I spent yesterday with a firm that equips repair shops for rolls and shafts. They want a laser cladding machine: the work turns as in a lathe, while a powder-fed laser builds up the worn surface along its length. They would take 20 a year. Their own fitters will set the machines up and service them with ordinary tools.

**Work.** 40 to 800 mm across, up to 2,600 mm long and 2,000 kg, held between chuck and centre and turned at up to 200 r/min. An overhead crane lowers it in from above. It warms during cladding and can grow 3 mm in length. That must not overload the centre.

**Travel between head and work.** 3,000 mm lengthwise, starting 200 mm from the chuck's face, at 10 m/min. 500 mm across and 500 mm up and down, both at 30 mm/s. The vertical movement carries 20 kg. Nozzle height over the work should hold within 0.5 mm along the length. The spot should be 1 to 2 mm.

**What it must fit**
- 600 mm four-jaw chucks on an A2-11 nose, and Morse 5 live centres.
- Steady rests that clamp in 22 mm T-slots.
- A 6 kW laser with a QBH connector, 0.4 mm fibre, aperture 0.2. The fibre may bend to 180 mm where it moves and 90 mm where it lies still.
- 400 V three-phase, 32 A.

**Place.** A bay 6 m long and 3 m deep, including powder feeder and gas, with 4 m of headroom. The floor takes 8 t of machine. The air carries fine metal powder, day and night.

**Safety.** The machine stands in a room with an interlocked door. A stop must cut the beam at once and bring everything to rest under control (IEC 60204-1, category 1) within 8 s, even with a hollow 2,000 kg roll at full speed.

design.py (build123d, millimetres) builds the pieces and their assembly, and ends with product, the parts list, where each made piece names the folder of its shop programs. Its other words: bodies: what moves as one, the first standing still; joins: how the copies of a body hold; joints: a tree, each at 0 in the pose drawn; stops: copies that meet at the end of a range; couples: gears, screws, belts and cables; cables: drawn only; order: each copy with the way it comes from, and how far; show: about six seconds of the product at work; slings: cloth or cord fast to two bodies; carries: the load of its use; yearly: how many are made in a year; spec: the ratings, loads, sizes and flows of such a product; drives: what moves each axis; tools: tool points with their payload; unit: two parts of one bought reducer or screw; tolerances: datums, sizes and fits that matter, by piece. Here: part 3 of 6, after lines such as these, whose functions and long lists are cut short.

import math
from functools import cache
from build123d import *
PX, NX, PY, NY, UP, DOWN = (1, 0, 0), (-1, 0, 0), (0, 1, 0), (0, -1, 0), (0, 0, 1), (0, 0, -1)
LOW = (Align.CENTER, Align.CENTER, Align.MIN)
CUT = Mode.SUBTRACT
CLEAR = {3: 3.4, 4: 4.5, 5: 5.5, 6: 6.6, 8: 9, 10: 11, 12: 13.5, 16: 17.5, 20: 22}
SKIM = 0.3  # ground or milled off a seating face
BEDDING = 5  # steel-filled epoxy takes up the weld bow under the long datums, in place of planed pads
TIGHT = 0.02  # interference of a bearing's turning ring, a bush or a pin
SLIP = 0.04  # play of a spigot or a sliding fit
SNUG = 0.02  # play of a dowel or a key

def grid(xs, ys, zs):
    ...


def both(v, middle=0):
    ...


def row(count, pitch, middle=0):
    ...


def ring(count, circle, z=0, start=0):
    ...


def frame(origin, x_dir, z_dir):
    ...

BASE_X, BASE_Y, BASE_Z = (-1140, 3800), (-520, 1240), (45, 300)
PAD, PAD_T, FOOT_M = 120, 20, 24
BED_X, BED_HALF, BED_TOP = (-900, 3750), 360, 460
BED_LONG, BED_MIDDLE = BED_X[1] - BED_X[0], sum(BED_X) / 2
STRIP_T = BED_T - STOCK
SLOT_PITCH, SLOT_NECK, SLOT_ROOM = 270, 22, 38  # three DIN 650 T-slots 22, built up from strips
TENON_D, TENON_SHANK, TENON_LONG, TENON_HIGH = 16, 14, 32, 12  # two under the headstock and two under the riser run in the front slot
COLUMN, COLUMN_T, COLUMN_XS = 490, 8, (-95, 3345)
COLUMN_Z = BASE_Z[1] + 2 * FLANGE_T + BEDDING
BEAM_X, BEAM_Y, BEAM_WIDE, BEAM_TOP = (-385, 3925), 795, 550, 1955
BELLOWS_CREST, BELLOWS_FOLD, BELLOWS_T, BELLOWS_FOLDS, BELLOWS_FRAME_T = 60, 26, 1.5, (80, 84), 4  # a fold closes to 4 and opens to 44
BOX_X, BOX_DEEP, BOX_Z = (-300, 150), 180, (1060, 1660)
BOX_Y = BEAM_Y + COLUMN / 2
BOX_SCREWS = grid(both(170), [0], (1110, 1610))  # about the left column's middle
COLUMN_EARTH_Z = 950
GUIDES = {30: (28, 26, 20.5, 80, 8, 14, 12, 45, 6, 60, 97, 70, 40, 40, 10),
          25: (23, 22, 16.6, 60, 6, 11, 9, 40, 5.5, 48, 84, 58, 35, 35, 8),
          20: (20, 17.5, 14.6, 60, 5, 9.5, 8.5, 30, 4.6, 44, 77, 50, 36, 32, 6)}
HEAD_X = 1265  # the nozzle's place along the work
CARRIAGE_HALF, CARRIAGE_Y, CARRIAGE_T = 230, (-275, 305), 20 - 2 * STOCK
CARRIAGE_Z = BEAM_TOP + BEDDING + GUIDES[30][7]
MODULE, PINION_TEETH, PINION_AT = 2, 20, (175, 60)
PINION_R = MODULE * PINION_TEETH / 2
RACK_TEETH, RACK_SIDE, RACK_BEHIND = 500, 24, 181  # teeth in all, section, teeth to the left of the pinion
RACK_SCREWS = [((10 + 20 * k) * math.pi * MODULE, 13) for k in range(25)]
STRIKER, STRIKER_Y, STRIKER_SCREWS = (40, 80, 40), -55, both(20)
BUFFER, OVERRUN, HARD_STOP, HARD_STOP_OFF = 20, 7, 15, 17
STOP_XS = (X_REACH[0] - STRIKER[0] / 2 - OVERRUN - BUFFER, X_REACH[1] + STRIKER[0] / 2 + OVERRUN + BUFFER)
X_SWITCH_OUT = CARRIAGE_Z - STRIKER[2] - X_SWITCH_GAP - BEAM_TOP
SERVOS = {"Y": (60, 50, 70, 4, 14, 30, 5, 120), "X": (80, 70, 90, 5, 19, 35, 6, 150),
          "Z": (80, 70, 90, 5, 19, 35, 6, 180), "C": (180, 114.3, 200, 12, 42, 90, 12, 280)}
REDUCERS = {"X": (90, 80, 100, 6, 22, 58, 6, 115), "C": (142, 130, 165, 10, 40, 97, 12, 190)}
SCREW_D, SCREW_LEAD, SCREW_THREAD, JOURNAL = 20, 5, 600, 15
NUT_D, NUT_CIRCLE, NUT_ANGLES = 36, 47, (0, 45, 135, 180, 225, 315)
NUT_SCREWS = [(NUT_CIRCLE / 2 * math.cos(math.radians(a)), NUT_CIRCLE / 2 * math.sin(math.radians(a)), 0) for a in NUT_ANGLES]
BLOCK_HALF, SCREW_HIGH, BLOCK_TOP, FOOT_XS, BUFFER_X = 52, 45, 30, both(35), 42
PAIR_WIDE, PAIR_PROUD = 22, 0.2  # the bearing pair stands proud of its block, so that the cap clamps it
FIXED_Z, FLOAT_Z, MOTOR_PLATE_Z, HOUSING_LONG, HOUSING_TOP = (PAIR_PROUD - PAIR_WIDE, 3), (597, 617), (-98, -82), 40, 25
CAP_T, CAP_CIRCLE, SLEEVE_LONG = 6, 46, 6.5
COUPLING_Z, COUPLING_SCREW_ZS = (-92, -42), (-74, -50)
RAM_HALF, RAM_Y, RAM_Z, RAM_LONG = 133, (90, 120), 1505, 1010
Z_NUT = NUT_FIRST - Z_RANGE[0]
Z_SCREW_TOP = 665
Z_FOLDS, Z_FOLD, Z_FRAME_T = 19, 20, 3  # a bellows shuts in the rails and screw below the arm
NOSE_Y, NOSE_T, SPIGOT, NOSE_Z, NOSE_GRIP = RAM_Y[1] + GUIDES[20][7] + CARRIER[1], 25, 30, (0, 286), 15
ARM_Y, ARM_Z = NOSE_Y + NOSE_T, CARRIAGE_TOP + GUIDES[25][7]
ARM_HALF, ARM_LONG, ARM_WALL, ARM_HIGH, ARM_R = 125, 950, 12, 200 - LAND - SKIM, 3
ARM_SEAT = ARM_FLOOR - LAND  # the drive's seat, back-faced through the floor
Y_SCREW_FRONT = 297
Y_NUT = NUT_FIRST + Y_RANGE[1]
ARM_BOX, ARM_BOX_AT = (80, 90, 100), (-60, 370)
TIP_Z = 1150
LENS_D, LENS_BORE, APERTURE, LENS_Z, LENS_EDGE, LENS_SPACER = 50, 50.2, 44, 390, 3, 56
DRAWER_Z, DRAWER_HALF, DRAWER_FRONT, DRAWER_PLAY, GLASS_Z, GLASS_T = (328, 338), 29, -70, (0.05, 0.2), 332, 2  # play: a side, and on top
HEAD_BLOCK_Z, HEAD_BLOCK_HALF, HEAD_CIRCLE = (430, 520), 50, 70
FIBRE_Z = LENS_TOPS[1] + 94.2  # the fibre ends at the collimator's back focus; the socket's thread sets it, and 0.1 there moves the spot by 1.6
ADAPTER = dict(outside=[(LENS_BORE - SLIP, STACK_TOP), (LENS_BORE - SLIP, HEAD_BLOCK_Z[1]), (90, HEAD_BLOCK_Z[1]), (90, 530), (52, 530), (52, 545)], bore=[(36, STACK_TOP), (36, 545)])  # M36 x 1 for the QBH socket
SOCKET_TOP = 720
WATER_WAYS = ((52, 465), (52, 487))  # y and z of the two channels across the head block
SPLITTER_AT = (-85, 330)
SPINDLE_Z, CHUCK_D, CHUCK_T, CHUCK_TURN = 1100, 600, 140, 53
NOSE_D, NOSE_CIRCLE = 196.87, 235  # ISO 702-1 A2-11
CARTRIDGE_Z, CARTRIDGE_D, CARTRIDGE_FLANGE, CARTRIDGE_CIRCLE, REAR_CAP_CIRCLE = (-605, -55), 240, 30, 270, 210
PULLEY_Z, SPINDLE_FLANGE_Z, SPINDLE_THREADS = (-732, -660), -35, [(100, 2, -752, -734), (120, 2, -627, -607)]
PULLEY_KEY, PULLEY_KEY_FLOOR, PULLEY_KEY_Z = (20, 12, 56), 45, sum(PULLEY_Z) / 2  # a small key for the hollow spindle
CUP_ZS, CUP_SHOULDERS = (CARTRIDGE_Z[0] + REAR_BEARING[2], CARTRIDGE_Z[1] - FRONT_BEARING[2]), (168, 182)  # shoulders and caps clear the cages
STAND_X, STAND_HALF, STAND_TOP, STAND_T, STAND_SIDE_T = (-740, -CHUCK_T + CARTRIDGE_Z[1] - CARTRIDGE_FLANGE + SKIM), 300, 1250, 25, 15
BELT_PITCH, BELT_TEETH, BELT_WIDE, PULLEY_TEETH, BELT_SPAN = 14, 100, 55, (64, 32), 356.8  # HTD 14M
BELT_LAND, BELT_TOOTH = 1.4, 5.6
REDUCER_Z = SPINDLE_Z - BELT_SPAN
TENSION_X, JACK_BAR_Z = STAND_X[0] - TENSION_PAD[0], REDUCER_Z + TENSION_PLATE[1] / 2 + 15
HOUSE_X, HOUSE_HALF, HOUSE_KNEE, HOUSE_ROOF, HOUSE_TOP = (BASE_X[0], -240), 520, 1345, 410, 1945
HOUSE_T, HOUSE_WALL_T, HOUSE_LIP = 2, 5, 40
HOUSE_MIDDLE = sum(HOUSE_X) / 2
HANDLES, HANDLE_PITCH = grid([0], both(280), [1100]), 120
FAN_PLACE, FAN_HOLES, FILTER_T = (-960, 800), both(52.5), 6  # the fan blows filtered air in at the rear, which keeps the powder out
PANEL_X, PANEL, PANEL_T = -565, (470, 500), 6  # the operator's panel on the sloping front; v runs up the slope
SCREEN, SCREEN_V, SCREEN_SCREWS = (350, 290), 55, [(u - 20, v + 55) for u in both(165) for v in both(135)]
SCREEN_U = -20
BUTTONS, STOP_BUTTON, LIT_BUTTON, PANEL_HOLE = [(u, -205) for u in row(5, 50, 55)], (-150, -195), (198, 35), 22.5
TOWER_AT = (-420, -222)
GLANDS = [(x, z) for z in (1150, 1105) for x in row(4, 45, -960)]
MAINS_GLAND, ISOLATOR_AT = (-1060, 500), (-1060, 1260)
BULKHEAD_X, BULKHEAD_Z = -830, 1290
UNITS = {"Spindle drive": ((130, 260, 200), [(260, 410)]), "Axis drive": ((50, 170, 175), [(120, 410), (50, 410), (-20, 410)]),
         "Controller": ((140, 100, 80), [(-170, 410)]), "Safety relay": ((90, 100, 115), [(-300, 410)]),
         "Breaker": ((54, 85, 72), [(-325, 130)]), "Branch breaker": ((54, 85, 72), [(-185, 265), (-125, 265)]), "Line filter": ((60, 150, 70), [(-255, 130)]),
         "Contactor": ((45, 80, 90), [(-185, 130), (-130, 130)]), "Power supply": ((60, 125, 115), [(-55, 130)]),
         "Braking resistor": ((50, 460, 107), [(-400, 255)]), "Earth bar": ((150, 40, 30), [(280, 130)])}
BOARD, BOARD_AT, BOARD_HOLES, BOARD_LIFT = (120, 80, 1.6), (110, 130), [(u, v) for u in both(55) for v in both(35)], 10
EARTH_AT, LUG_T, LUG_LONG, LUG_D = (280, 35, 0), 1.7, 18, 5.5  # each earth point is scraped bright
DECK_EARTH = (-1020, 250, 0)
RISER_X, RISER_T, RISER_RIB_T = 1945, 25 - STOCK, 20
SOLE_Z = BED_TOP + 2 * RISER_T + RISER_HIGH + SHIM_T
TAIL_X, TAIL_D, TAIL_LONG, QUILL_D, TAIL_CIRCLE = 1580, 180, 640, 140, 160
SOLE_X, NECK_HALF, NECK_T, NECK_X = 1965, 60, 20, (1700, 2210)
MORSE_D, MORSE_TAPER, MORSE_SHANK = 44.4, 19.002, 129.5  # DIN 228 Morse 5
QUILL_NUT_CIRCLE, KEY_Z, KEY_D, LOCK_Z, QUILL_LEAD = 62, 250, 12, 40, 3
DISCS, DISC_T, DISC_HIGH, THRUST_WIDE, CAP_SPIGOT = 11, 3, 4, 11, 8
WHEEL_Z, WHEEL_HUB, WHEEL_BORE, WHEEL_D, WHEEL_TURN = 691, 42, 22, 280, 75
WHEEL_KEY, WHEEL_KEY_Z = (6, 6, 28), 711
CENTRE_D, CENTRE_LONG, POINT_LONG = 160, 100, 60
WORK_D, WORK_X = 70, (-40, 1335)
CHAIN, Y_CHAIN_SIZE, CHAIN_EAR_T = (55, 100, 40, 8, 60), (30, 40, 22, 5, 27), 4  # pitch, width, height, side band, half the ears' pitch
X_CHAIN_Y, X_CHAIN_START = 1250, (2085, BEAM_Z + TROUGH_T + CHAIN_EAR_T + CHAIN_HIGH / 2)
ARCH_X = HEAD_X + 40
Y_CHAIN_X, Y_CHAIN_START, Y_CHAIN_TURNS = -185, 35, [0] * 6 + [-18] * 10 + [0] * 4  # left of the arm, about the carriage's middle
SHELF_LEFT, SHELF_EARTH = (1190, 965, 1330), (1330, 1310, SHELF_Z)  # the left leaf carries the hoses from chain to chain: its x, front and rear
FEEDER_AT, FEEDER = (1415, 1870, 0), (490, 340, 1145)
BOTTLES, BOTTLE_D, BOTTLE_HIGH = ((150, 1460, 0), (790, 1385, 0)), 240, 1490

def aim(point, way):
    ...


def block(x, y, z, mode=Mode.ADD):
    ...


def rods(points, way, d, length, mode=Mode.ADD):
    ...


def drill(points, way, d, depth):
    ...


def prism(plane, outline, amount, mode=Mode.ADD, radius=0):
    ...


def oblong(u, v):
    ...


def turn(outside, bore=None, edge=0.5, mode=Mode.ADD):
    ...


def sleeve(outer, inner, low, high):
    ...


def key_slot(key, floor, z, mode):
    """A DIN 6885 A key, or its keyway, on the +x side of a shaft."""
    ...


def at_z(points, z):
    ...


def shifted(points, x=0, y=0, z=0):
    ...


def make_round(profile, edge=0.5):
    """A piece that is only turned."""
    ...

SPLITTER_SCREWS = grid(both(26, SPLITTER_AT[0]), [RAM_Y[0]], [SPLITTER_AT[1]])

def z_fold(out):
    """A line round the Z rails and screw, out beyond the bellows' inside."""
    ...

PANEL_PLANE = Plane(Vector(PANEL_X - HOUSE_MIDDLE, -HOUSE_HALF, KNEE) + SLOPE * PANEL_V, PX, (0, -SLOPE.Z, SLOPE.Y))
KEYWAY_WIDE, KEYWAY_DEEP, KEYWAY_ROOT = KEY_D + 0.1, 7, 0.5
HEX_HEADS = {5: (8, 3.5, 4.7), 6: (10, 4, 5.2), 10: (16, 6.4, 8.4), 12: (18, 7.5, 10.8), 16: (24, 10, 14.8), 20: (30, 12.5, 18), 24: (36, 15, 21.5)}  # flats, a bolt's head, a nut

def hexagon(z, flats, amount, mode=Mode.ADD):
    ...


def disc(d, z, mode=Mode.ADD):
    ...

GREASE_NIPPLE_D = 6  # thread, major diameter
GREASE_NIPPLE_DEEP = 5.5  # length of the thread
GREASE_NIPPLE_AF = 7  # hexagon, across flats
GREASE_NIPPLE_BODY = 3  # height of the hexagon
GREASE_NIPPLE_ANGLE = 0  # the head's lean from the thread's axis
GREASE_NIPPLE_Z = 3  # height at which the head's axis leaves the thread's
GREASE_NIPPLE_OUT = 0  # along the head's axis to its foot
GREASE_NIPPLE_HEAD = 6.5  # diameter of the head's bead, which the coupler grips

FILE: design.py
def make_grease_nipple_nipple():
    lean = math.radians(GREASE_NIPPLE_ANGLE)
    along = (math.sin(lean), 0, math.cos(lean))
    with BuildPart() as nipple:
        Cylinder(GREASE_NIPPLE_D / 2, GREASE_NIPPLE_DEEP, align=(Align.CENTER, Align.CENTER, Align.MAX))
        chamfer(nipple.edges().group_by(Axis.Z)[0], 0.6)
        with BuildSketch():
            RegularPolygon(GREASE_NIPPLE_AF / 2, 6, major_radius=False, rotation=30)  # a flat faces +x
        extrude(amount=GREASE_NIPPLE_BODY)
        with BuildSketch(Plane(origin=(0, 0, GREASE_NIPPLE_Z), x_dir=(along[2], 0, -along[0]), z_dir=(0, -1, 0))):  # half the head
            f = GREASE_NIPPLE_OUT
            Polygon((0, 0), (3, 0), (3, f), (2.45, f + 1.4), (2.45, f + 2.8), (GREASE_NIPPLE_HEAD / 2, f + 3.8), (GREASE_NIPPLE_HEAD / 2, f + 4.9), (1.6, f + 7.5), (0, f + 7.5), align=None)
        revolve(axis=Axis((0, 0, GREASE_NIPPLE_Z), along))
        with Locations(Plane(origin=(0, 0, GREASE_NIPPLE_Z), x_dir=(along[2], 0, -along[0]), z_dir=along).offset(GREASE_NIPPLE_OUT + 7.5)):
            Cylinder(1, 1, mode=Mode.SUBTRACT)
            with Locations((0, 0, -0.9)):
                Sphere(0.9)  # the ball that closes it
        with Locations((0, 0, -GREASE_NIPPLE_DEEP)):
            Cylinder(1.25, GREASE_NIPPLE_DEEP + GREASE_NIPPLE_Z, align=(Align.CENTER, Align.CENTER, Align.MIN), mode=Mode.SUBTRACT)
    return nipple.part


def make_nut(m):
    with BuildPart() as nut:
        hexagon(0, HEX_HEADS[m][0], HEX_HEADS[m][2])
        Hole(m / 2)
    return nut.part


def make_ring(bore, outside, wide, edge=0):
    """A plain washer, seal, bearing ring or bush, standing on z = 0."""
    return make_round(sleeve(outside, bore, 0, wide), edge)


def make_earth_lug():
    """The wire leaves along +x."""
    with BuildPart() as lug:
        with BuildSketch():
            with Locations((3, 0)):
                SlotCenterToCenter(6, 9.5)
            Circle(2.65, mode=CUT)
        extrude(amount=LUG_T)
        rods([(LUG_LONG, 0, LUG_D / 2)], NX, LUG_D, 8.5)
        drill([(LUG_LONG, 0, LUG_D / 2)], NX, 3.8, 7)
    return lug.part


LOCK_NUTS = {JOURNAL: (25, 8, 4, 5), 100: (130, 18, 8, 12), 120: (155, 20, 8, 16)}  # by thread: outside, width, locking screw, its length


def make_slotted_nut(bore):
    """A bearing nut for a hook spanner, with a brass-tipped screw that locks it on the thread."""
    outside, wide, m, _ = LOCK_NUTS[bore]
    with BuildPart() as nut:
        turn(**sleeve(outside, bore, 0, wide))
        with PolarLocations(outside / 2, 4, 45):
            Box(outside / 14, outside / 11 + 2, wide, align=LOW, mode=CUT)
        drill([(0, 0, wide / 2)], PX, m, outside)
    return nut.part


def make_nylon_nut(m):
    with BuildPart() as nut:
        hexagon(0, HEX_HEADS[m][0], HEX_HEADS[m][2])
        disc(1.4 * m, (0, HEX_HEADS[m][2] + 0.3 * m))
        Hole(m / 2)
    return nut.part


SLOT_NUT_Z = BED_TOP - STRIP_T
SLOT_NUT, SLOT_NUT_HALF = 35, 14


def make_slot_nut():
    """DIN 508 nut for a T-slot 22; its shoulders lie on z = 0."""
    with BuildPart() as nut:
        block(both(SLOT_NUT / 2), both(SLOT_NUT / 2), (-SLOT_NUT_HALF, 0))
        block(both(SLOT_NUT / 2), both(SLOT_NECK / 2 - 0.15), (0, SLOT_NUT_HALF))
        Hole(10)
    return nut.part


def make_tenon():
    """A fixture key for a T-slot 22; its shank stands on z = 0."""
    with BuildPart() as tenon:
        block(both(TENON_LONG / 2), both((SLOT_NECK - SNUG) / 2), (-TENON_HIGH, 0))
        chamfer(tenon.faces().sort_by(Axis.Z)[0].edges(), 1)
        turn([(TENON_D, -1), (TENON_D, TENON_SHANK)])
    return tenon.part


def make_circlip():
    with BuildPart() as clip:
        disc(19, (0, 1))
        block(both(5), (-10.7, -6), (0, 1))
        disc(14.3, (0, 1), CUT)
        block(both(1.6), (-11, 0), (0, 1), CUT)
    return clip.part


FOOT_STUD = (23, 120)


def make_levelling_foot():
    with BuildPart() as foot:
        turn([(PAD, 0), (PAD, 6), (50, 14), (FOOT_M, 14), (FOOT_M, FOOT_STUD[1])], edge=1)
        hexagon(14, 30, FOOT_STUD[0] - 14)
    return foot.part


# ==== Bought guides and drives

def rail_section(size, play=0):
    wide, high, waist = GUIDES[size][:3]
    half = [(wide / 2, 0), (wide / 2, 0.4 * high), (waist / 2, 0.52 * high), (waist / 2, 0.68 * high), (wide / 2, 0.8 * high), (wide / 2, high + play)]
    return [(y + play, z) for y, z in half] + [(-y - play, z) for y, z in half[::-1]]


def make_rail(size, long, holes):
    """Along x, its underside on z = 0."""
    _, high, _, _, m, head, sunk = GUIDES[size][:7]
    with BuildPart() as rail:
        prism(Plane.YZ.offset(-long / 2), rail_section(size), long)
        drill(grid(holes, [0], [high]), DOWN, m + 1, high)
        drill(grid(holes, [0], [high]), DOWN, head, sunk)
    return rail.part


def block_holes(size):
    return grid(both(GUIDES[size][12] / 2), both(GUIDES[size][13] / 2), [GUIDES[size][7]])


def make_guide_block(size):
    top, gap, wide, long, steel = GUIDES[size][7:12]
    with BuildPart() as runner:
        block(both(steel / 2), both(wide / 2), (gap, top))
        prism(Plane.YZ.offset(-long / 2), oblong(both(wide / 2 - 1), (gap, top - 1)), long, radius=2)  # end caps and wipers
        prism(Plane.YZ.offset(-long / 2), rail_section(size, SLIP), long, CUT)
        drill(block_holes(size), DOWN, GUIDES[size][4], GUIDES[size][14])
    return runner.part


MESH_PLAY, PINION_Z, PINION_WIDE, PINION_HUB = 0.1, 3, 21, (35, 15)
PINION_SCREW_Z = PINION_WIDE + PINION_HUB[1] / 2
FLANK = math.tan(math.radians(20))


def make_rack():
    """Its pitch line lies on x, with a gap at the origin; the teeth face -y."""
    pitch, half = math.pi * MODULE, math.pi * MODULE / 4 - MESH_PLAY / 2
    tooth = [(-half - 1.25 * MODULE * FLANK, 1.25 * MODULE), (-half + MODULE * FLANK, -MODULE), (half - MODULE * FLANK, -MODULE), (half + 1.25 * MODULE * FLANK, 1.25 * MODULE)]
    teeth = [((k + 0.5) * pitch + u, v) for k in range(RACK_TEETH) for u, v in tooth]
    with BuildPart() as rack:
        extrude(Face(Wire.make_polygon(teeth + [(teeth[-1][0], RACK_SIDE - MODULE), (teeth[0][0], RACK_SIDE - MODULE)])), RACK_SIDE, dir=UP)
        with Locations(*at_z(RACK_SCREWS, RACK_SIDE)):
            CounterBoreHole(CLEAR[6] / 2, 5.5, 7, RACK_SIDE)
    return rack.part


def keyed(d, key, z, play=0, mode=Mode.ADD):
    """A shaft end with its DIN 6885 key toward +x, or the bore that takes it."""
    disc(d + play, z, mode)
    block((0, d / 2 + 0.3 * key + play), both(key / 2 + play / 2), z, mode)


def make_pinion():
    base = PINION_R * math.cos(math.radians(20))
    spread = lambda r: math.sqrt((r / base) ** 2 - 1) - math.acos(base / r)
    half = lambda r: math.pi / 2 / PINION_TEETH - MESH_PLAY / PINION_R / 2 + spread(PINION_R) - spread(max(r, base))
    radii = [PINION_R - 1.25 * MODULE] + [base + (PINION_R + MODULE - base) * k / 4 for k in range(5)]
    tooth = [(r, -half(r)) for r in radii] + [(r, half(r)) for r in radii[::-1]]
    outline = [(r * math.cos(a + 2 * math.pi * k / PINION_TEETH), r * math.sin(a + 2 * math.pi * k / PINION_TEETH)) for k in range(PINION_TEETH) for r, a in tooth]
    top = PINION_WIDE + PINION_HUB[1]
    with BuildPart() as pinion:
        prism(Plane.XY, outline, PINION_WIDE)
        disc(PINION_HUB[0], (PINION_WIDE, top))
        keyed(REDUCERS["X"][4], REDUCERS["X"][6], (0, top), 0.02, CUT)
        drill([(0, 0, PINION_SCREW_Z)], PY, 5, PINION_HUB[0])
    return pinion.part


PLUG_WAYS = {"X": 1, "Y": 1, "Z": -1, "C": 1}  # the way a servo's plug points along its shaft


def servo_plug(axis):
    return (0, SERVOS[axis][0] / 2 + 10, 28 - SERVOS[axis][7] + 28 * PLUG_WAYS[axis])


def rotor_outline(axis, play=0):
    flange, shaft, long = SERVOS[axis][0], SERVOS[axis][4], SERVOS[axis][7]
    core, back, front = flange / 2 + play, -0.6 * long - play, play - 0.2 * long
    return [(core, back), (core, front), (shaft + play, front)]


def make_servo(axis):
    """The case; its mounting face lies on z = 0 and its shaft points to +z."""
    flange, pilot, circle, m, shaft, _, _, long = SERVOS[axis]
    side, corner = flange / 2 - 0.5, (flange / 2 - 0.5) * math.tan(math.pi / 8)
    with BuildPart() as case:
        prism(Plane.XY, oblong(both(flange / 2), both(flange / 2)), -flange / 10, radius=flange / 15)
        prism(Plane.XY, [(side, corner), (corner, side), (-corner, side), (-side, corner), (-side, -corner), (-corner, -side), (corner, -side), (side, -corner)], 30 - long)
        turn([(flange - 2, -long), (flange - 2, 30 - long)], edge=3)  # encoder
        block(both(11), (0, flange / 2 + 20), (10 - long, 46 - long))
        rods([(0, flange / 2 + 10, 28 - long)], (0, 0, PLUG_WAYS[axis]), 18, 28)
        disc(pilot - SLIP, (0, 3))
        drill(ring(4, circle, 0, 45), DOWN, CLEAR[m], flange / 10)
        turn(rotor_outline(axis, SLIP) + [(shaft + SLIP, 3)], edge=0, mode=CUT)
    return case.part


def make_servo_rotor(axis):
    shaft, out, key = SERVOS[axis][4:7]
    with BuildPart() as rotor:
        turn(rotor_outline(axis) + [(shaft, 6)], edge=0)
        keyed(shaft, key, (6, out))
    return rotor.part


def make_reducer(axis):
    """The housing; its output face lies on z = 0 and its shaft points to +z."""
    flange, pilot, circle, m, shaft, _, _, long = REDUCERS[axis]
    motor = SERVOS[axis]
    with BuildPart() as housing:
        prism(Plane.XY, oblong(both(flange / 2), both(flange / 2)), -3 * m, radius=flange / 12)
        disc(flange - 4, (-long, 0))
        prism(Plane.XY.offset(-long), oblong(both(max(flange, motor[0]) / 2), both(max(flange, motor[0]) / 2)), 4 * m, radius=flange / 12)
        disc(pilot - SLIP, (0, 3))
        drill(ring(4, circle, 0, 45), DOWN, m, 2.5 * m)
        drill(ring(4, motor[2], -long, 45), UP, motor[3], 2.6 * motor[3])
        disc(motor[1], (-long, 4 - long), CUT)
        disc(motor[4] + 10, (-long, 6 - long), CUT)
        disc(motor[4] + 14 + SLIP, (6 - SLIP - long, -long * 0.4), CUT)
        disc(shaft + SLIP, (-long, 3), CUT)
    return housing.part


def make_reducer_input(axis):
    long, (shaft, out, key) = REDUCERS[axis][7], SERVOS[axis][4:7]
    with BuildPart() as sun:
        disc(shaft + 14, (6 - long, -long * 0.4 - SLIP))
        keyed(shaft, key, (-long, out + 1 - long), 0.02, CUT)
    return sun.part


def make_reducer_output(axis):
    shaft, out, key, long = REDUCERS[axis][4:]
    with BuildPart() as output:
        disc(shaft, (-long * 0.4 + 0.5, 8))
        keyed(shaft, key, (8, out))
    return output.part


FLOAT_BEARING, CLIP_Z, JOURNAL_Z, DRIVE_END, DRIVE_KEY = 9, SCREW_THREAD + 9, -40, (12, -60), 4
RACE = {"7202": (23, 23.1), "6002": (20.4, 21)}  # where the two rings meet


def make_ball_screw():
    with BuildPart() as screw:
        turn([DRIVE_END, (DRIVE_END[0], JOURNAL_Z), (JOURNAL, JOURNAL_Z), (JOURNAL, 0), (SCREW_D, 0), (SCREW_D, SCREW_THREAD), (JOURNAL, SCREW_THREAD),
              (JOURNAL, CLIP_Z), (14.3, CLIP_Z), (14.3, CLIP_Z + 1.1), (JOURNAL, CLIP_Z + 1.1), (JOURNAL, CLIP_Z + 4)], edge=0)
        keyed(DRIVE_END[0], DRIVE_KEY, (DRIVE_END[1], COUPLING_Z[1]))
    return screw.part


NUT_FLANGE, NUT_BODY = 10, 41


def make_ball_nut():
    with BuildPart() as nut:
        disc(58, (-NUT_FLANGE, 0))
        block(both(30), both(22), (-NUT_FLANGE, 0), Mode.INTERSECT)
        disc(NUT_D - SLIP, (0, NUT_BODY))
        drill(NUT_SCREWS, DOWN, CLEAR[6], NUT_FLANGE)
        disc(SCREW_D, (-NUT_FLANGE, NUT_BODY), CUT)
    return nut.part


COUPLING_D = 40


def make_coupling(axis):
    low, high = COUPLING_Z
    with BuildPart() as coupling:
        turn([(COUPLING_D, low), (COUPLING_D, low + 24), (34, low + 24), (34, high - 16), (COUPLING_D, high - 16), (COUPLING_D, high)])
        keyed(SERVOS[axis][4], SERVOS[axis][6], (low, low + 30), 0.02, CUT)
        keyed(DRIVE_END[0], DRIVE_KEY, (low + 30, high), 0.02, CUT)
        drill(grid([0], [0], COUPLING_SCREW_ZS), PY, 5, COUPLING_D)
    return coupling.part


BUFFER_STUD, SWITCH_LONG = 18, 45
SWITCH_Z, X_SWITCH_Z = ((out - SWITCH_LONG, out) for out in (HARD_STOP - 1, X_SWITCH_OUT))


def make_buffer():
    return make_round(dict(outside=[(6, -BUFFER_STUD), (6, 0), (20, 0), (20, BUFFER)]), 1)


def make_hard_stop():
    with BuildPart() as stop:
        hexagon(0, 10, HARD_STOP)
        disc(6, (-10, 0))
        disc(5, (HARD_STOP - 10, HARD_STOP), CUT)
    return stop.part


def make_switch(z):
    with BuildPart() as switch:
        disc(12, z)
        hexagon(0, 17, 4)
    return switch.part


# ==== Bought parts of the headstock

BELT_RS = [n * BELT_PITCH / (2 * math.pi) for n in PULLEY_TEETH]
BELT_LEAN = math.asin((BELT_RS[0] - BELT_RS[1]) / BELT_SPAN)
BELT_RUN = BELT_SPAN * math.cos(BELT_LEAN)
BELT_BACK, PULLEY_RIM, PULLEY_HUB, PULLEY_SCREW_Z = 2.6, (2, 60), (80, 80), 71


def on_belt(s, h):
    """The point s along the belt and h outside its pitch line; the small pulley lies on +x."""
    (r1, r2), a = BELT_RS, BELT_LEAN
    wrap = r2 * (math.pi - 2 * a)
    if s < BELT_RUN:
        return (r1 + h) * math.sin(a) + s * math.cos(a), (r1 + h) * math.cos(a) - s * math.sin(a)
    if s < BELT_RUN + wrap:
        t = math.pi / 2 - a - (s - BELT_RUN) / r2
        return BELT_SPAN + (r2 + h) * math.cos(t), (r2 + h) * math.sin(t)
    s -= BELT_RUN + wrap
    if s < BELT_RUN:
        return BELT_SPAN + (r2 + h) * math.sin(a) - s * math.cos(a), -(r2 + h) * math.cos(a) - s * math.sin(a)
    t = a - math.pi / 2 - (s - BELT_RUN) / r1
    return (r1 + h) * math.cos(t), (r1 + h) * math.sin(t)

def make_belt():
    half = [(1.6, BELT_TOOTH), (3.5, 0.7 * BELT_TOOTH), (4.4, 0), (6.2, 0)]
    inside = [on_belt((k + 0.5) * BELT_PITCH + u, 0.05 - BELT_LAND - v) for k in range(BELT_TEETH) for u, v in [(-u, v) for u, v in half[::-1]] + half]
    with BuildPart() as belt:
        with BuildSketch():
            with BuildLine():
                top, end = on_belt(0, BELT_BACK), on_belt(BELT_RUN, BELT_BACK)
                Line(top, end)
                ThreePointArc(end, (BELT_SPAN + BELT_RS[1] + BELT_BACK, 0), (end[0], -end[1]))
                Line((end[0], -end[1]), (top[0], -top[1]))
                ThreePointArc((top[0], -top[1]), (-BELT_RS[0] - BELT_BACK, 0), top)
            make_face()
            Polygon(*inside[::-1], align=None, mode=CUT)
        extrude(amount=BELT_WIDE)
    return belt.part


def pulley_rim(k, phase):
    outside = BELT_RS[k] - BELT_LAND
    disc(2 * outside, PULLEY_RIM)
    with BuildSketch(Plane.XY.offset(PULLEY_RIM[0])) as grooves:
        with PolarLocations(outside, PULLEY_TEETH[k], phase):
            SlotOverall(2 * BELT_TOOTH + 1.4, 9.6)
    extrude(grooves.sketch, PULLEY_RIM[1] - PULLEY_RIM[0], mode=CUT)


def make_spindle_pulley():
    wide = PULLEY_Z[1] - PULLEY_Z[0]
    with BuildPart() as pulley:
        pulley_rim(0, math.degrees(BELT_PITCH / 2 / BELT_RS[0] - BELT_LEAN) - CHUCK_TURN)
        for z in ((0, 22), (40, wide)):
            disc(240, z, CUT)
        disc(150, (0, wide))
        disc(105, (0, wide), CUT)
        block((0, PULLEY_KEY_FLOOR + PULLEY_KEY[1] + 0.4), both(PULLEY_KEY[0] / 2 + 0.01), (0, wide), CUT)
    return pulley.part


def make_motor_pulley():
    with BuildPart() as pulley:
        pulley_rim(1, 180 + math.degrees((BELT_RUN - BELT_PITCH / 2) / BELT_RS[1] - BELT_LEAN))
        for z in ((0, PULLEY_RIM[0]), (PULLEY_RIM[1], PULLEY_RIM[1] + 2)):
            disc(156, z)
        disc(PULLEY_HUB[0], (0, PULLEY_HUB[1]))
        keyed(REDUCERS["C"][4], REDUCERS["C"][6], (0, PULLEY_HUB[1]), 0.02, CUT)
        drill([(0, 0, PULLEY_SCREW_Z)], PY, 8, PULLEY_HUB[0])
    return pulley.part


def make_bearing_cone(bearing):
    """With its rollers and cage; the cup lies from z = 0, and the cone's back face is at the full width."""
    bore, _, wide, cup, small, large = bearing
    return make_round(dict(outside=[(small, 0), (large, cup), (large, wide)], bore=[(bore, 0), (bore, wide)]), 1)


def make_bearing_cup(bearing):
    _, outside, _, cup, small, large = bearing
    return make_round(dict(outside=[(outside, 0), (outside, cup)], bore=[(small + SLIP, 0), (large + SLIP, cup)]), 1)


JAW_WIDE, JAW_SUNK, JAW_STEPS, CHUCK_BOLT_Z = 50, 45, ((45, 66), (95, 44), (150, 22)), 100


def make_chuck():
    with BuildPart() as chuck:
        turn([(360, 0), (360, 15), (CHUCK_D - 40, 30), (CHUCK_D, 30), (CHUCK_D, CHUCK_T)], [(NOSE_D + TIGHT, 0), (NOSE_D + TIGHT - 5, 20), (130, 20), (130, CHUCK_T)], 2)
        for d in range(200, CHUCK_D - 20, 70):  # setting rings
            turn(**sleeve(d + 8, d, CHUCK_T - 2, CHUCK_T), edge=0, mode=CUT)
        with PolarLocations(0, 4):
            block((0, CHUCK_D / 2), both(JAW_WIDE / 2), (CHUCK_T - JAW_SUNK, CHUCK_T), CUT)
        with PolarLocations(0, 4, 45):  # T-slots
            block((190, CHUCK_D / 2), both(11), (CHUCK_T - 22, CHUCK_T), CUT)
            block((190, CHUCK_D / 2), both(19), (CHUCK_T - 38, CHUCK_T - 22), CUT)
        drill(ring(4, NOSE_CIRCLE, 0, 45), UP, CLEAR[20], CHUCK_T)
        drill(ring(4, NOSE_CIRCLE, CHUCK_BOLT_Z, 45), UP, 33, CHUCK_T)
    return chuck.part


def make_jaw():
    """A stepped jaw with the screw that sets it; it grips the work at its inner end."""
    inner, floor = WORK_D / 2, CHUCK_T - JAW_SUNK
    tops = [(inner + r, CHUCK_T + h) for (r0, _), (r1, h) in zip(((0, 0), *JAW_STEPS), JAW_STEPS) for r in (r0, r1)]
    with BuildPart() as jaw:
        prism(Plane.XZ.offset(-JAW_WIDE / 2), [(inner, floor), (tops[-1][0], floor), *tops[::-1]], JAW_WIDE)
        rods([(tops[-1][0], 0, floor + 18)], PX, 36, CHUCK_D / 2 - 6 - tops[-1][0])
        block((CHUCK_D / 2 - 26, CHUCK_D / 2), both(8), both(8, floor + 18), CUT)  # for the key
    return jaw.part


# ==== Bought parts of the tailstock

KEY_TIP, LOCK_BOSS = QUILL_D / 2 - KEYWAY_DEEP + 0.5, QUILL_D / 2 + 32
CENTRE_SEAT = (60, 80)  # the point's journal and its depth


def make_live_centre():
    """Its Morse 5 shank starts on z = 0 and points to +z."""
    head = [p for z in row(3, 22, 8 - CENTRE_LONG / 2) for p in ((CENTRE_D, z - 4), (CENTRE_D - 14, z - 4), (CENTRE_D - 14, z + 4), (CENTRE_D, z + 4))]
    with BuildPart() as centre:
        turn([(CENTRE_D - 40, -CENTRE_LONG), (CENTRE_D, 18 - CENTRE_LONG), *head, (CENTRE_D, -4), (MORSE_D, -4), (MORSE_D, 0), (MORSE_D - MORSE_SHANK / MORSE_TAPER, MORSE_SHANK)], edge=1)
        disc(CENTRE_SEAT[0] + SLIP, (-CENTRE_LONG, CENTRE_SEAT[1] - CENTRE_LONG), CUT)
    return centre.part


def make_centre_point():
    tip = -CENTRE_LONG - POINT_LONG
    return make_round(dict(outside=[(0.01, tip), (CENTRE_SEAT[0], tip + CENTRE_SEAT[0] / 2 / math.tan(math.radians(30))), (CENTRE_SEAT[0], CENTRE_SEAT[1] - CENTRE_LONG - SLIP)]), 0)


def make_key_screw():
    """ISO 4028 M16 x 30, from its dog's end outward."""
    with BuildPart() as screw:
        turn([(KEY_D, 0), (KEY_D, 8), (16, 8), (16, 30)], edge=0)
        hexagon(30, 8, -8, CUT)
    return screw.part


def make_lock_lever():
    """From its stud's tip outward."""
    boss = LOCK_BOSS - QUILL_D / 2
    with BuildPart() as lever:
        turn([(12, 0), (12, boss), (24, boss), (24, boss + 30)], edge=1)
        rods([(0, 0, boss + 20)], (0, -0.97, 0.25), 12, 90)
    return lever.part


def make_disc_spring():
    return make_round(dict(outside=[(50, 0), (50, DISC_T)], bore=[(25.4, DISC_HIGH - DISC_T), (25.4, DISC_HIGH)]), 0)


def make_key(size, floor, z):
    with BuildPart() as key:
        key_slot(size, floor, z, Mode.ADD)
    return key.part


def make_handwheel():
    rim, dish = WHEEL_D / 2 - 13, 34
    with BuildPart() as wheel:
        with BuildSketch(Plane.XZ.rotated((0, 0, 60))):
            with Locations((rim, dish)):
                RectangleRounded(26, 28, 10)
        revolve(axis=Axis.Z)
        turn([(54, 0), (48, WHEEL_HUB)], edge=1)
        for angle in (0, 120, 240):
            prism(Plane.XZ.rotated((0, 0, angle)).offset(-10), [(15, 8), (rim, dish - 3), (rim, dish + 3), (rim - 16, dish + 3), (15, 26)], 20)
        turn([(WHEEL_BORE, 0), (WHEEL_BORE, WHEEL_HUB)], edge=0, mode=CUT)
        block((0, 13.8), both(WHEEL_KEY[0] / 2), (0, WHEEL_HUB), CUT)
        with Locations((rim, 0, dish)):
            Cone(6, 11, 80, align=LOW)  # handle
    return wheel.part


# ==== Bought parts of the head

FITTINGS = {5: (5, 16), 8: (7, 20)}  # by thread: its length, and the body's
ADAPTER_TOP, FOCUS_NUT_T = ADAPTER["outside"][-1][1], 6
SOCKET_Z = (ADAPTER_TOP - 18, ADAPTER_TOP + FOCUS_NUT_T + 3)  # its thread; it can be set 3 each way
COOLING_NIPPLES, NIPPLE_LONG = grid([0], [0], (675, 645)), 35
SPLITTER_Y, SPLITTER_HALF, SPLITTER_OUTS = -22, 45, ring(3, 18, 0, 90)


def make_fitting(m, hose):
    (thread, long), body, bore = FITTINGS[m], max(hose + 5, m + 4), min(hose - 1.5, m - 2.5)
    with BuildPart() as fitting:
        turn([(m, -thread), (m, 0), (body - 2, 0), (body - 2, long - 2), (body, long - 2), (body, long)], edge=0)
        hexagon(0, body - 1, 5)
        Hole(bore / 2)
    return fitting.part


def make_lens(focal):
    """Plano-convex, with a flat rim for its seats."""
    radius, clear = 0.45 * focal, 21.5
    crown = LENS_EDGE + radius - math.sqrt(radius ** 2 - clear ** 2)
    with BuildPart() as lens:
        with BuildSketch(Plane.XZ):
            with BuildLine():
                Polyline((0, crown), (0, 0), (LENS_D / 2, 0), (LENS_D / 2, LENS_EDGE), (clear, LENS_EDGE))
                TangentArc((0, crown), (clear, LENS_EDGE), tangent=(1, 0))
            make_face()
        revolve(axis=Axis.Z)
    return lens.part


def make_cover_glass():
    return make_round(dict(outside=[(LENS_D, 0), (LENS_D, GLASS_T)]), 0)


def make_fibre_socket():
    """The beam's bore ends on the fibre's face."""
    low, high = SOCKET_Z
    with BuildPart() as socket:
        turn([(36, low), (36, high), (52, high), (52, high + 45), (44, high + 45), (44, high + 70), (30, high + 70), (30, SOCKET_TOP - 30), (16, SOCKET_TOP)], edge=1)
        disc(24, (low, FIBRE_Z), CUT)
        rods(COOLING_NIPPLES, PX, 13, NIPPLE_LONG)
    return socket.part


def make_focus_nut():
    with BuildPart() as nut:
        hexagon(0, 46, FOCUS_NUT_T)
        Hole(18)
    return nut.part


def make_splitter():
    with BuildPart() as splitter:
        block(both(33), (-8, 0), both(10))
        rods([(0, SPLITTER_Y, -SPLITTER_HALF + 15)], UP, 32, 2 * SPLITTER_HALF - 30)
        rods([(0, SPLITTER_Y, 0)], UP, 12, SPLITTER_HALF)
        rods(shifted(SPLITTER_OUTS, y=SPLITTER_Y), DOWN, 9, SPLITTER_HALF)
        drill(shifted(SPLITTER_SCREWS, -SPLITTER_AT[0], -RAM_Y[0], -SPLITTER_AT[1]), NY, CLEAR[4], 8)
    return splitter.part


# ==== Bellows and chains

BELLOWS_XS = ((BEAM_X[0], HEAD_X - CARRIAGE_HALF - BELLOWS_FRAME_T), (HEAD_X + CARRIAGE_HALF + BELLOWS_FRAME_T, BEAM_X[1]))


def arch(half, top, leg, roof):
    return [(-half, 2), (leg - half, 2), (leg - half, top - roof), (half - leg, top - roof), (half - leg, 2), (half, 2), (half, top), (-half, top)]


def make_bellows(k):
    (left, right), folds, end = BELLOWS_XS[k], BELLOWS_FOLDS[k], 2
    with BuildPart() as bellows:
        for n in range(2 * folds + 1):
            sunk = BELLOWS_FOLD * (n % 2)
            with BuildSketch(Plane.YZ.offset(left + end + (right - left - 2 * end) * n / (2 * folds))):
                Polygon(*arch(BEAM_WIDE / 2 - sunk, BELLOWS_CREST - sunk, BELLOWS_T, BELLOWS_T), align=None)
        loft(ruled=True)
        for x in (left, right - end):
            prism(Plane.YZ.offset(x), arch(BEAM_WIDE / 2, BELLOWS_CREST, 30, BELLOWS_FOLD + BELLOWS_T), end)
    return bellows.part


def make_z_bellows():
    """In the ram's frame, from its foot up to the yoke under the arm's nose."""
    high, end = ARM_Z + NOSE_Z[0] - Z_FRAME_T - RAM_Z, 1
    with BuildPart() as bellows:
        for n in range(2 * Z_FOLDS + 1):
            out = (Z_FOLD - BELLOWS_T) * (n % 2)
            with BuildSketch(Plane.XY.offset(end + (high - 2 * end) * n / (2 * Z_FOLDS))):
                Polygon(*z_fold(out + BELLOWS_T), *z_fold(out)[::-1], align=None)
        loft(ruled=True)
        for z in (0, high - end):
            prism(Plane.XY.offset(z), z_fold(Z_FOLD) + z_fold(0)[::-1], end)
    return bellows.part


def make_chain_link(size):
    """What stands out from a chain's two side bands at one link: cheeks, pin heads and crossbars."""
    pitch, wide, high, side, _ = size
    inner, outer, half = wide / 2 - side, wide / 2, high / 2
    with BuildPart() as link:
        for way in (1, -1):
            block(both(pitch / 2 - high / 4), both(half - 2), (way * (outer - 3), way * outer))
            rods([(pitch / 2, 0, way * (outer - 3))], (0, 0, way), 0.35 * high, 3)
            block(both(0.3 * high), (way * (half - high / 8), way * half), both(inner + 2))
    return link.part


def make_chain(line, sides, size=CHAIN):
    """Drawn in x and y through its pins; sides says on which hand of its first and last link the ears lie."""
    pitch, wide, high, band_wide, ear = size
    links, half = [Pos(u, v) * Rot(0, 0, heading) * Pos(pitch / 2, 0) for u, v, heading in line[:-1]], high / 2
    joints = [links[0] * Pos(-pitch / 2 - half / 2, 0)] + [Pos(u, v) * Rot(0, 0, (a + b) / 2) for (_, _, a), (u, v, b) in zip(line, line[1:-1])] + [links[-1] * Pos(pitch / 2 + half / 2, 0)]
    band = [tuple((joint * Pos(0, way * (half - 1))).position)[:2] for way in (1, -1) for joint in joints[::-way]]
    with BuildPart() as chain:
        for z in (wide / 2 - band_wide, 2 - wide / 2):
            prism(Plane.XY.offset(z), band, band_wide - 2)
        for link, side in zip((links[0], links[-1]), sides):
            with Locations(link):
                block(both(0.35 * high), (side * (half - 2), side * (half + CHAIN_EAR_T)), both(wide / 2 - 3))
                block(both(0.35 * high), (side * half, side * (half + CHAIN_EAR_T)), both(ear + 10))
                drill(grid([0], [side * half], both(ear)), (0, side, 0), CLEAR[5], CHAIN_EAR_T)
        with Locations(*links):
            add(make_chain_link(size))
    return chain.part


# ==== Bought electrics

PANEL_THREAD, PANEL_NUT, UNIT_TAB_T, FAN, FAN_T = 22, 6, 2, 120, 38
TOWER_D, TOWER_BASE, TOWER_TIER = 60, 40, 42
HEADS = {"Push button": ([(29, 0), (29, 7), (23, 7), (23, 10)], 40), "Lit button": ([(40, 0), (40, 10), (32, 10), (28, 16)], 40),
         "Stop button": ([(30, 0), (30, 16), (40, 20), (40, 28), (26, 34)], 44), "Isolator": ([(64, 0), (64, 8), (40, 8), (34, 32)], 60),
         "Tower base": ([(44, 0), (44, 14), (TOWER_D, 22), (TOWER_D, TOWER_BASE)], 16)}  # what stands before the panel, and the length behind it


def make_panel_part(name):
    """For a hole of IEC 60947-5-1 size 22; the panel's face lies on z = 0."""
    head, behind = HEADS[name]
    return make_round(dict(outside=[(20, -behind), (20, -14), (PANEL_THREAD, -14), (PANEL_THREAD, 0), *head]))


def make_panel_nut():
    with BuildPart() as nut:
        hexagon(0, 27, PANEL_NUT)
        Hole(PANEL_THREAD / 2)
    return nut.part


GLAND_SIZES = {16: (8, 19, 23, 10, 22, 5), 20: (9, 25, 27, 13, 26, 6), 25: (10, 30, 30, 17, 32, 6)}  # thread's length, spanner, height, thickest cable; the nut's spanner and height


def make_gland(m):
    """Drawn with its seal open."""
    thread, flats, high, cable = GLAND_SIZES[m][:4]
    with BuildPart() as gland:
        turn([(m, -thread), (m, 0), (flats - 1, 0), (flats - 1, high - 5), (cable + 4, high)])
        hexagon(0, flats, 6)
        Hole(cable / 2)
    return gland.part


def make_gland_nut(m):
    with BuildPart() as nut:
        hexagon(0, *GLAND_SIZES[m][4:])
        Hole(m / 2)
    return nut.part


def make_tower_tier():
    return make_round(dict(outside=[(TOWER_D, 0), (TOWER_D, TOWER_TIER)]), 2)


SCREEN_T, SCREEN_DEEP = 6, 45


def make_screen():
    with BuildPart() as screen:
        prism(Plane.XY, oblong(both(SCREEN[0] / 2), both(SCREEN[1] / 2)), SCREEN_T, radius=8)
        block(both(SCREEN[0] / 2 - 20), both(SCREEN[1] / 2 - 20), (-SCREEN_DEEP, 0))
        block(both(SCREEN[0] / 2 - 23), both(SCREEN[1] / 2 - 30), (SCREEN_T - 2, SCREEN_T), CUT)
        drill(shifted(at_z(SCREEN_SCREWS, 0), -SCREEN_U, -SCREEN_V), UP, CLEAR[4], SCREEN_T)
    return screen.part


def make_unit(name):
    """A case on two tabs, with terminals at the top and foot of its face."""
    wide, high, deep = UNITS[name][0]
    with BuildPart() as unit:
        block(both(wide / 2), both(high / 2), (0, deep))
        block(both(10), both(high / 2 + 14), (0, UNIT_TAB_T))
        for side in (1, -1):
            block(both(wide / 2 - 3), (side * high / 2, side * (high / 2 - 14)), (deep - 16, deep), CUT)
        drill(grid([0], both(high / 2 + 7), [0]), UP, CLEAR[4], UNIT_TAB_T)
    return unit.part


def make_fan():
    with BuildPart() as fan:
        prism(Plane.XY, oblong(both(FAN / 2), both(FAN / 2)), FAN_T, radius=6)
        disc(FAN - 6, (0, FAN_T), CUT)
        disc(48, (2, FAN_T))
        with PolarLocations(FAN / 3, 4):
            Box(FAN / 3 - 2, 6, FAN_T - 8, align=LOW)
        drill(grid(FAN_HOLES, FAN_HOLES, [0]), UP, 4, 12)
    return fan.part


def make_fan_filter():
    with BuildPart() as cassette:
        prism(Plane.XY, oblong(both(FAN / 2), both(FAN / 2)), -FILTER_T, radius=6)
        disc(FAN - 6, (-FILTER_T, 0), CUT)  # its mat is not drawn
        drill(grid(FAN_HOLES, FAN_HOLES, [0]), DOWN, CLEAR[4], FILTER_T)
    return cassette.part


HANDLE_BAR, HANDLE_HIGH = 12, 45


def make_handle():
    """It stands on z = 0, along x."""
    with BuildPart() as handle:
        for half, high, r, mode in ((HANDLE_PITCH + HANDLE_BAR, HANDLE_HIGH, 20, Mode.ADD), (HANDLE_PITCH - HANDLE_BAR, HANDLE_HIGH - HANDLE_BAR, 8, CUT)):
            prism(Plane.XZ.offset(-HANDLE_BAR / 2), oblong(both(half / 2), both(high)), HANDLE_BAR, mode, r)
        split(bisect_by=Plane.XY)
        drill(grid(both(HANDLE_PITCH / 2), [0], [0]), UP, 5, 12)
    return handle.part


def make_standoff():
    with BuildPart() as post:
        hexagon(0, 5.5, BOARD_LIFT)
        disc(3, (-5, 0))
        disc(3, (BOARD_LIFT - 7, BOARD_LIFT), CUT)
    return post.part


BOX_T, BOX_MIDDLE = 2, sum(BOX_X) / 2
BOX_IN, BOX_OUT, STRIP_Z, STRIP_DEEP = ((70, 160), (1085, 1235)), ((-110, 130), (70, 160)), (1340, 1400), 50  # entry at the left, exit at the top
LID_SCREWS = grid((BOX_X[0] + 11, BOX_X[1] - 11), [BOX_DEEP - BOX_T], (BOX_Z[0] + 11, BOX_Z[1] - 11))
VALVE_AT, VALVE_SCREWS = (60, 1200), both(24)
LINE_UNITS = (VALVE_AT, (90, 1470), (-230, 1470))  # gas valve, gas pressure switch, water flow switch
LINE_UNIT_SCREWS = [(x + u, 10, z) for x, z in LINE_UNITS for u in VALVE_SCREWS]


def make_cable_box():
    """Its back lies on y = 0."""
    with BuildPart() as box:
        block(BOX_X, (0, BOX_DEEP - BOX_T), BOX_Z)
        block((BOX_X[0] + BOX_T, BOX_X[1] - BOX_T), (BOX_T, BOX_DEEP), (BOX_Z[0] + BOX_T, BOX_Z[1] - BOX_T), CUT)
        block(both(BOX_T, BOX_X[0]), *BOX_IN, CUT)
        block(*BOX_OUT, both(BOX_T, BOX_Z[1]), CUT)
        block(*BOX_OUT, both(BOX_T, BOX_Z[0]), CUT)
        block(both(130, BOX_MIDDLE), (0, STRIP_DEEP), STRIP_Z)  # terminal strip
        for x, z in LINE_UNITS:
            block(both(32, x), (0, 10), both(10, z))
        drill(LINE_UNIT_SCREWS, NY, 4, 9)
        drill(shifted(BOX_SCREWS, COLUMN_XS[0]), PY, CLEAR[8], BOX_T)
        rods(LID_SCREWS, NY, 20, 20)
        drill(LID_SCREWS, NY, 5, 14)
    return box.part


def make_box_lid():
    with BuildPart() as lid:
        block(BOX_X, (BOX_DEEP - BOX_T, BOX_DEEP), BOX_Z)
        drill(LID_SCREWS, PY, CLEAR[5], BOX_T)
    return lid.part


def make_line_unit(head):
    """A valve or switch in a hose, with its ports at top and foot; head is the diameter of its coil or cap."""
    with BuildPart() as body:
        block(both(30), (0, 4), both(10))
        block(both(14), (0, 30), both(22))
        rods([(0, 30, 0)], PY, head, 35)
        drill(grid(VALVE_SCREWS, [0], [0]), PY, CLEAR[4], 4)
    return body.part


def make_arm_box():
    wide, long, high = ARM_BOX
    with BuildPart() as box:
        prism(Plane.XY, oblong(both(wide / 2 - 3), both(long / 2 - 3)), high - 20, radius=5)
        prism(Plane.XY.offset(high - 20), oblong(both(wide / 2), both(long / 2)), 20, radius=8)
        block(both(10), both(long / 2 + 15), (0, 3))
        drill(grid([0], both(long / 2 + 8), [0]), UP, CLEAR[4], 3)
        block(both(wide / 2 - 6), both(long / 2 - 6), (0, high - 22), CUT)
    return box.part


# ==== Powder feeder and gas cylinders

FEEDER_BROW, FEEDER_CORNER, HOPPER_AT, HOPPER_D, HOPPER_Z = (45, 190), 45, (0, -20, FEEDER[2]), 130, (150, 475)
FEEDER_FACE = Plane((0, -FEEDER[1] / 2, FEEDER[2] - FEEDER_BROW[1]), PX, (0, -FEEDER_BROW[1], FEEDER_BROW[0]))


def make_feeder():
    (wide, deep, high), (lean, brow) = FEEDER, FEEDER_BROW
    with BuildPart() as cabinet:
        prism(Plane.YZ.offset(-wide / 2), [(-deep / 2, 0), (deep / 2, 0), (deep / 2, high), (lean - deep / 2, high), (-deep / 2, high - brow)], wide)
        prism(Plane.XY, [(-wide / 2, deep / 2), (-wide / 2, FEEDER_CORNER - deep / 2), (FEEDER_CORNER - wide / 2, -deep / 2), (wide / 2 - FEEDER_CORNER, -deep / 2),
                         (wide / 2, FEEDER_CORNER - deep / 2), (wide / 2, deep / 2)], high, Mode.INTERSECT)
    return cabinet.part


def make_feeder_panel():
    with BuildPart() as panel:
        prism(Plane.XY, oblong(both(FEEDER[0] / 2 - FEEDER_CORNER - 5), (12, 180)), 4, radius=8)
        block((10, 150), (50, 140), (2, 4), CUT)
        rods(grid((-130, -70), (65, 125), [0]), UP, 28, 16)
    return panel.part


def make_metering_disc():
    return make_round(dict(outside=[(230, 0), (230, 22), (200, 22), (200, 44), (230, 44), (230, 66), (110, 66), (110, 120), (HOPPER_D + 14, 130), (HOPPER_D + 14, HOPPER_Z[0])]), 2)


def make_hopper():
    low, high = HOPPER_Z
    return make_round(dict(outside=[(HOPPER_D, low), (HOPPER_D, high), (HOPPER_D + 14, high), (HOPPER_D + 14, high + 14)], bore=[(HOPPER_D - 10, low), (HOPPER_D - 10, high), (10, high), (10, high + 14)]))


def make_cylinder():
    with BuildPart() as bottle:
        disc(BOTTLE_D, (0, BOTTLE_HIGH - 30))
        fillet(bottle.edges().sort_by(Axis.Z)[-1], BOTTLE_D / 2 - 12)
        disc(70, (BOTTLE_HIGH - 40, BOTTLE_HIGH))
        disc(BOTTLE_D + 40, (0, 40))  # foot ring
    return bottle.part


REGULATOR_OUT = (-130, 0, 20)


def make_regulator():
    with BuildPart() as valve:
        turn([(40, 0), (40, 90), (14, 90), (14, 115), (70, 115), (70, 135)], edge=2)
        rods([(0, 0, 65)], NX, 22, 110)
        rods([(REGULATOR_OUT[0], -25, 65)], PY, 56, 50)
        rods([REGULATOR_OUT], UP, 16, 90)
        rods([(REGULATOR_OUT[0], -14, 125)], PY, 54, 28)  # gauge
    return valve.part


# ==== Where the units stand

BASE_MIDDLE, DECK_Z = (sum(BASE_X) / 2, sum(BASE_Y) / 2), BASE_Z[1]
SLOT_SIDES = (Rot(0, 0, 0), Rot(0, 0, 180))
BED = Pos(BED_MIDDLE, 0, 0)
COLUMN_WALLS = [Pos(x, BEAM_Y, COLUMN_Z) * Rot(0, 0, a) * Pos(0, -COLUMN / 2, 0) for x in COLUMN_XS for a in (180, 270, 0, 90)]
COLUMN_FEET = [Pos(x, BEAM_Y, DECK_Z) for x in COLUMN_XS]
BEAM = Pos(0, BEAM_Y, BEAM_TOP)
X_SEAT = BEAM * Pos(0, 0, BEDDING)
STOPS = [BEAM * Pos(x, STRIKER_Y, 0) * Rot(0, 0, a) for x, a in zip(STOP_XS, (0, 180))]
CARRIAGE = Pos(HEAD_X, BEAM_Y, CARRIAGE_Z)
FRAMES = [Pos(HEAD_X, BEAM_Y, BEAM_TOP) * Rot(0, 0, a) * Pos(CARRIAGE_HALF, 0, 0) for a in (180, 0)]
X_REDUCER = CARRIAGE * frame((*PINION_AT, CARRIAGE_T), NX, DOWN)
X_SERVO = X_REDUCER * Pos(0, 0, -REDUCERS["X"][7])
PINION = X_SEAT * Pos(HEAD_X + PINION_AT[0], PINION_AT[1], PINION_Z) * Rot(0, 0, 180)
ARM, RAM, HEAD = Pos(HEAD_X, ARM_Y, ARM_Z), Pos(HEAD_X, 0, RAM_Z), Pos(HEAD_X, 0, TIP_Z)
Y_DRIVE = ARM * frame((0, Y_SCREW_FRONT, ARM_SEAT + SCREW_HIGH), NX, PY)
Z_DRIVE = RAM * frame((0, RAM_Y[1] + SCREW_HIGH, Z_SCREW_TOP), NX, DOWN)
DRIVES = (Y_DRIVE, Z_DRIVE)
NUTS = (Y_DRIVE * Pos(0, 0, Y_NUT), Z_DRIVE * Pos(0, 0, Z_NUT) * Rot(0, 0, 180))
Y_SERVO, Z_SERVO = Y_DRIVE * Pos(0, 0, MOTOR_PLATE_Z[0]), Z_DRIVE * Pos(0, 0, MOTOR_PLATE_Z[0]) * Rot(0, 0, -90)
END_STOPS = lambda x: [d * aim((x, 0, z), way) for d in DRIVES for z, way in ((FIXED_Z[1], UP), (FLOAT_Z[0], DOWN))]
X_CHAIN, ARCH, Y_CHAIN = frame((0, X_CHAIN_Y, 0), PX, NY), frame((ARCH_X, 0, 0), PY, PX), frame((HEAD_X + Y_CHAIN_X, 0, 0), PY, PX)
STAND = frame((-CHUCK_T, 0, SPINDLE_Z), PY, PX)
TURNED, STEADY_AT = STAND * Rot(0, 0, CHUCK_TURN), STAND * Pos(0, 0, STAND_X[0] + SKIM + CHUCK_T)
BELT = STAND * Pos(0, 0, PULLEY_Z[0]) * Rot(0, 0, -90)
MOTOR_PULLEY = BELT * Pos(BELT_SPAN, 0, 0) * Rot(0, 0, -90)
C_REDUCER = frame((TENSION_X, 0, REDUCER_Z), NY, NX)
C_SERVO = C_REDUCER * Pos(0, 0, -REDUCERS["C"][7])
REAR_SEAT, FRONT_SEAT = STAND * aim((0, 0, CUP_ZS[0]), DOWN), STAND * Pos(0, 0, CUP_ZS[1])
FRONT_CAP_AT = TURNED * Pos(0, 0, CARTRIDGE_Z[1]) * Rot(0, 0, 45)
BEARING_NUT, PULLEY_NUT = (TURNED * aim((0, 0, z), DOWN) for z in (CARTRIDGE_Z[0], PULLEY_Z[0]))
SCREW_NUTS = [d * aim((0, 0, -PAIR_WIDE - SLEEVE_LONG), DOWN) for d in DRIVES]
HOUSE = Pos(HOUSE_MIDDLE, 0, DECK_Z)
PANEL_AT = HOUSE * PANEL_PLANE.location
BULKHEAD = frame((BULKHEAD_X, 0, BULKHEAD_Z), NY, NX)
EARTH_LUGS = [BULKHEAD * Pos(EARTH_AT) * Rot(0, 0, 180), Pos(DECK_EARTH) * Pos(0, 0, DECK_Z) * Rot(0, 0, -90), frame((COLUMN_XS[0], BOX_Y, COLUMN_EARTH_Z), UP, PY),
              frame(SHELF_EARTH, PX, DOWN)]  # housing, base, gantry, carriage
TOWER = Pos(*TOWER_AT, HOUSE_TOP)
REAR_HOLES = [aim((x, HOUSE_HALF, z), PY) for x, z in (*GLANDS, MAINS_GLAND, ISOLATOR_AT)]
REAR_NUTS = [hole * aim((0, 0, -HOUSE_T), DOWN) for hole in REAR_HOLES]
PANEL_HOLES = [PANEL_AT * Pos(u, v, PANEL_T) for u, v in (*BUTTONS, LIT_BUTTON, STOP_BUTTON)]
FAN_AT = frame((FAN_PLACE[0], HOUSE_HALF - HOUSE_T - FILTER_T, FAN_PLACE[1]), PX, NY)
RISER, SOLE = Pos(RISER_X, 0, BED_TOP), Pos(SOLE_X, 0, SOLE_Z)
TAIL = frame((TAIL_X, 0, SPINDLE_Z), PY, PX)
WHEEL = TAIL * Rot(0, 0, WHEEL_TURN)
BOX = Pos(0, BOX_Y, 0)
VALVE, GAS_SWITCH, FLOW_SWITCH = (BOX * Pos(x, 10, z) for x, z in LINE_UNITS)
ARM_BOX_PLACE = ARM * Pos(*ARM_BOX_AT, ARM_HIGH)
SPLITTER = RAM * Pos(SPLITTER_AT[0], RAM_Y[0], SPLITTER_AT[1])
WATER_FITTINGS = [HEAD * aim((side * HEAD_BLOCK_HALF, y, z), (side, 0, 0)) for side in (1, -1) for y, z in WATER_WAYS]
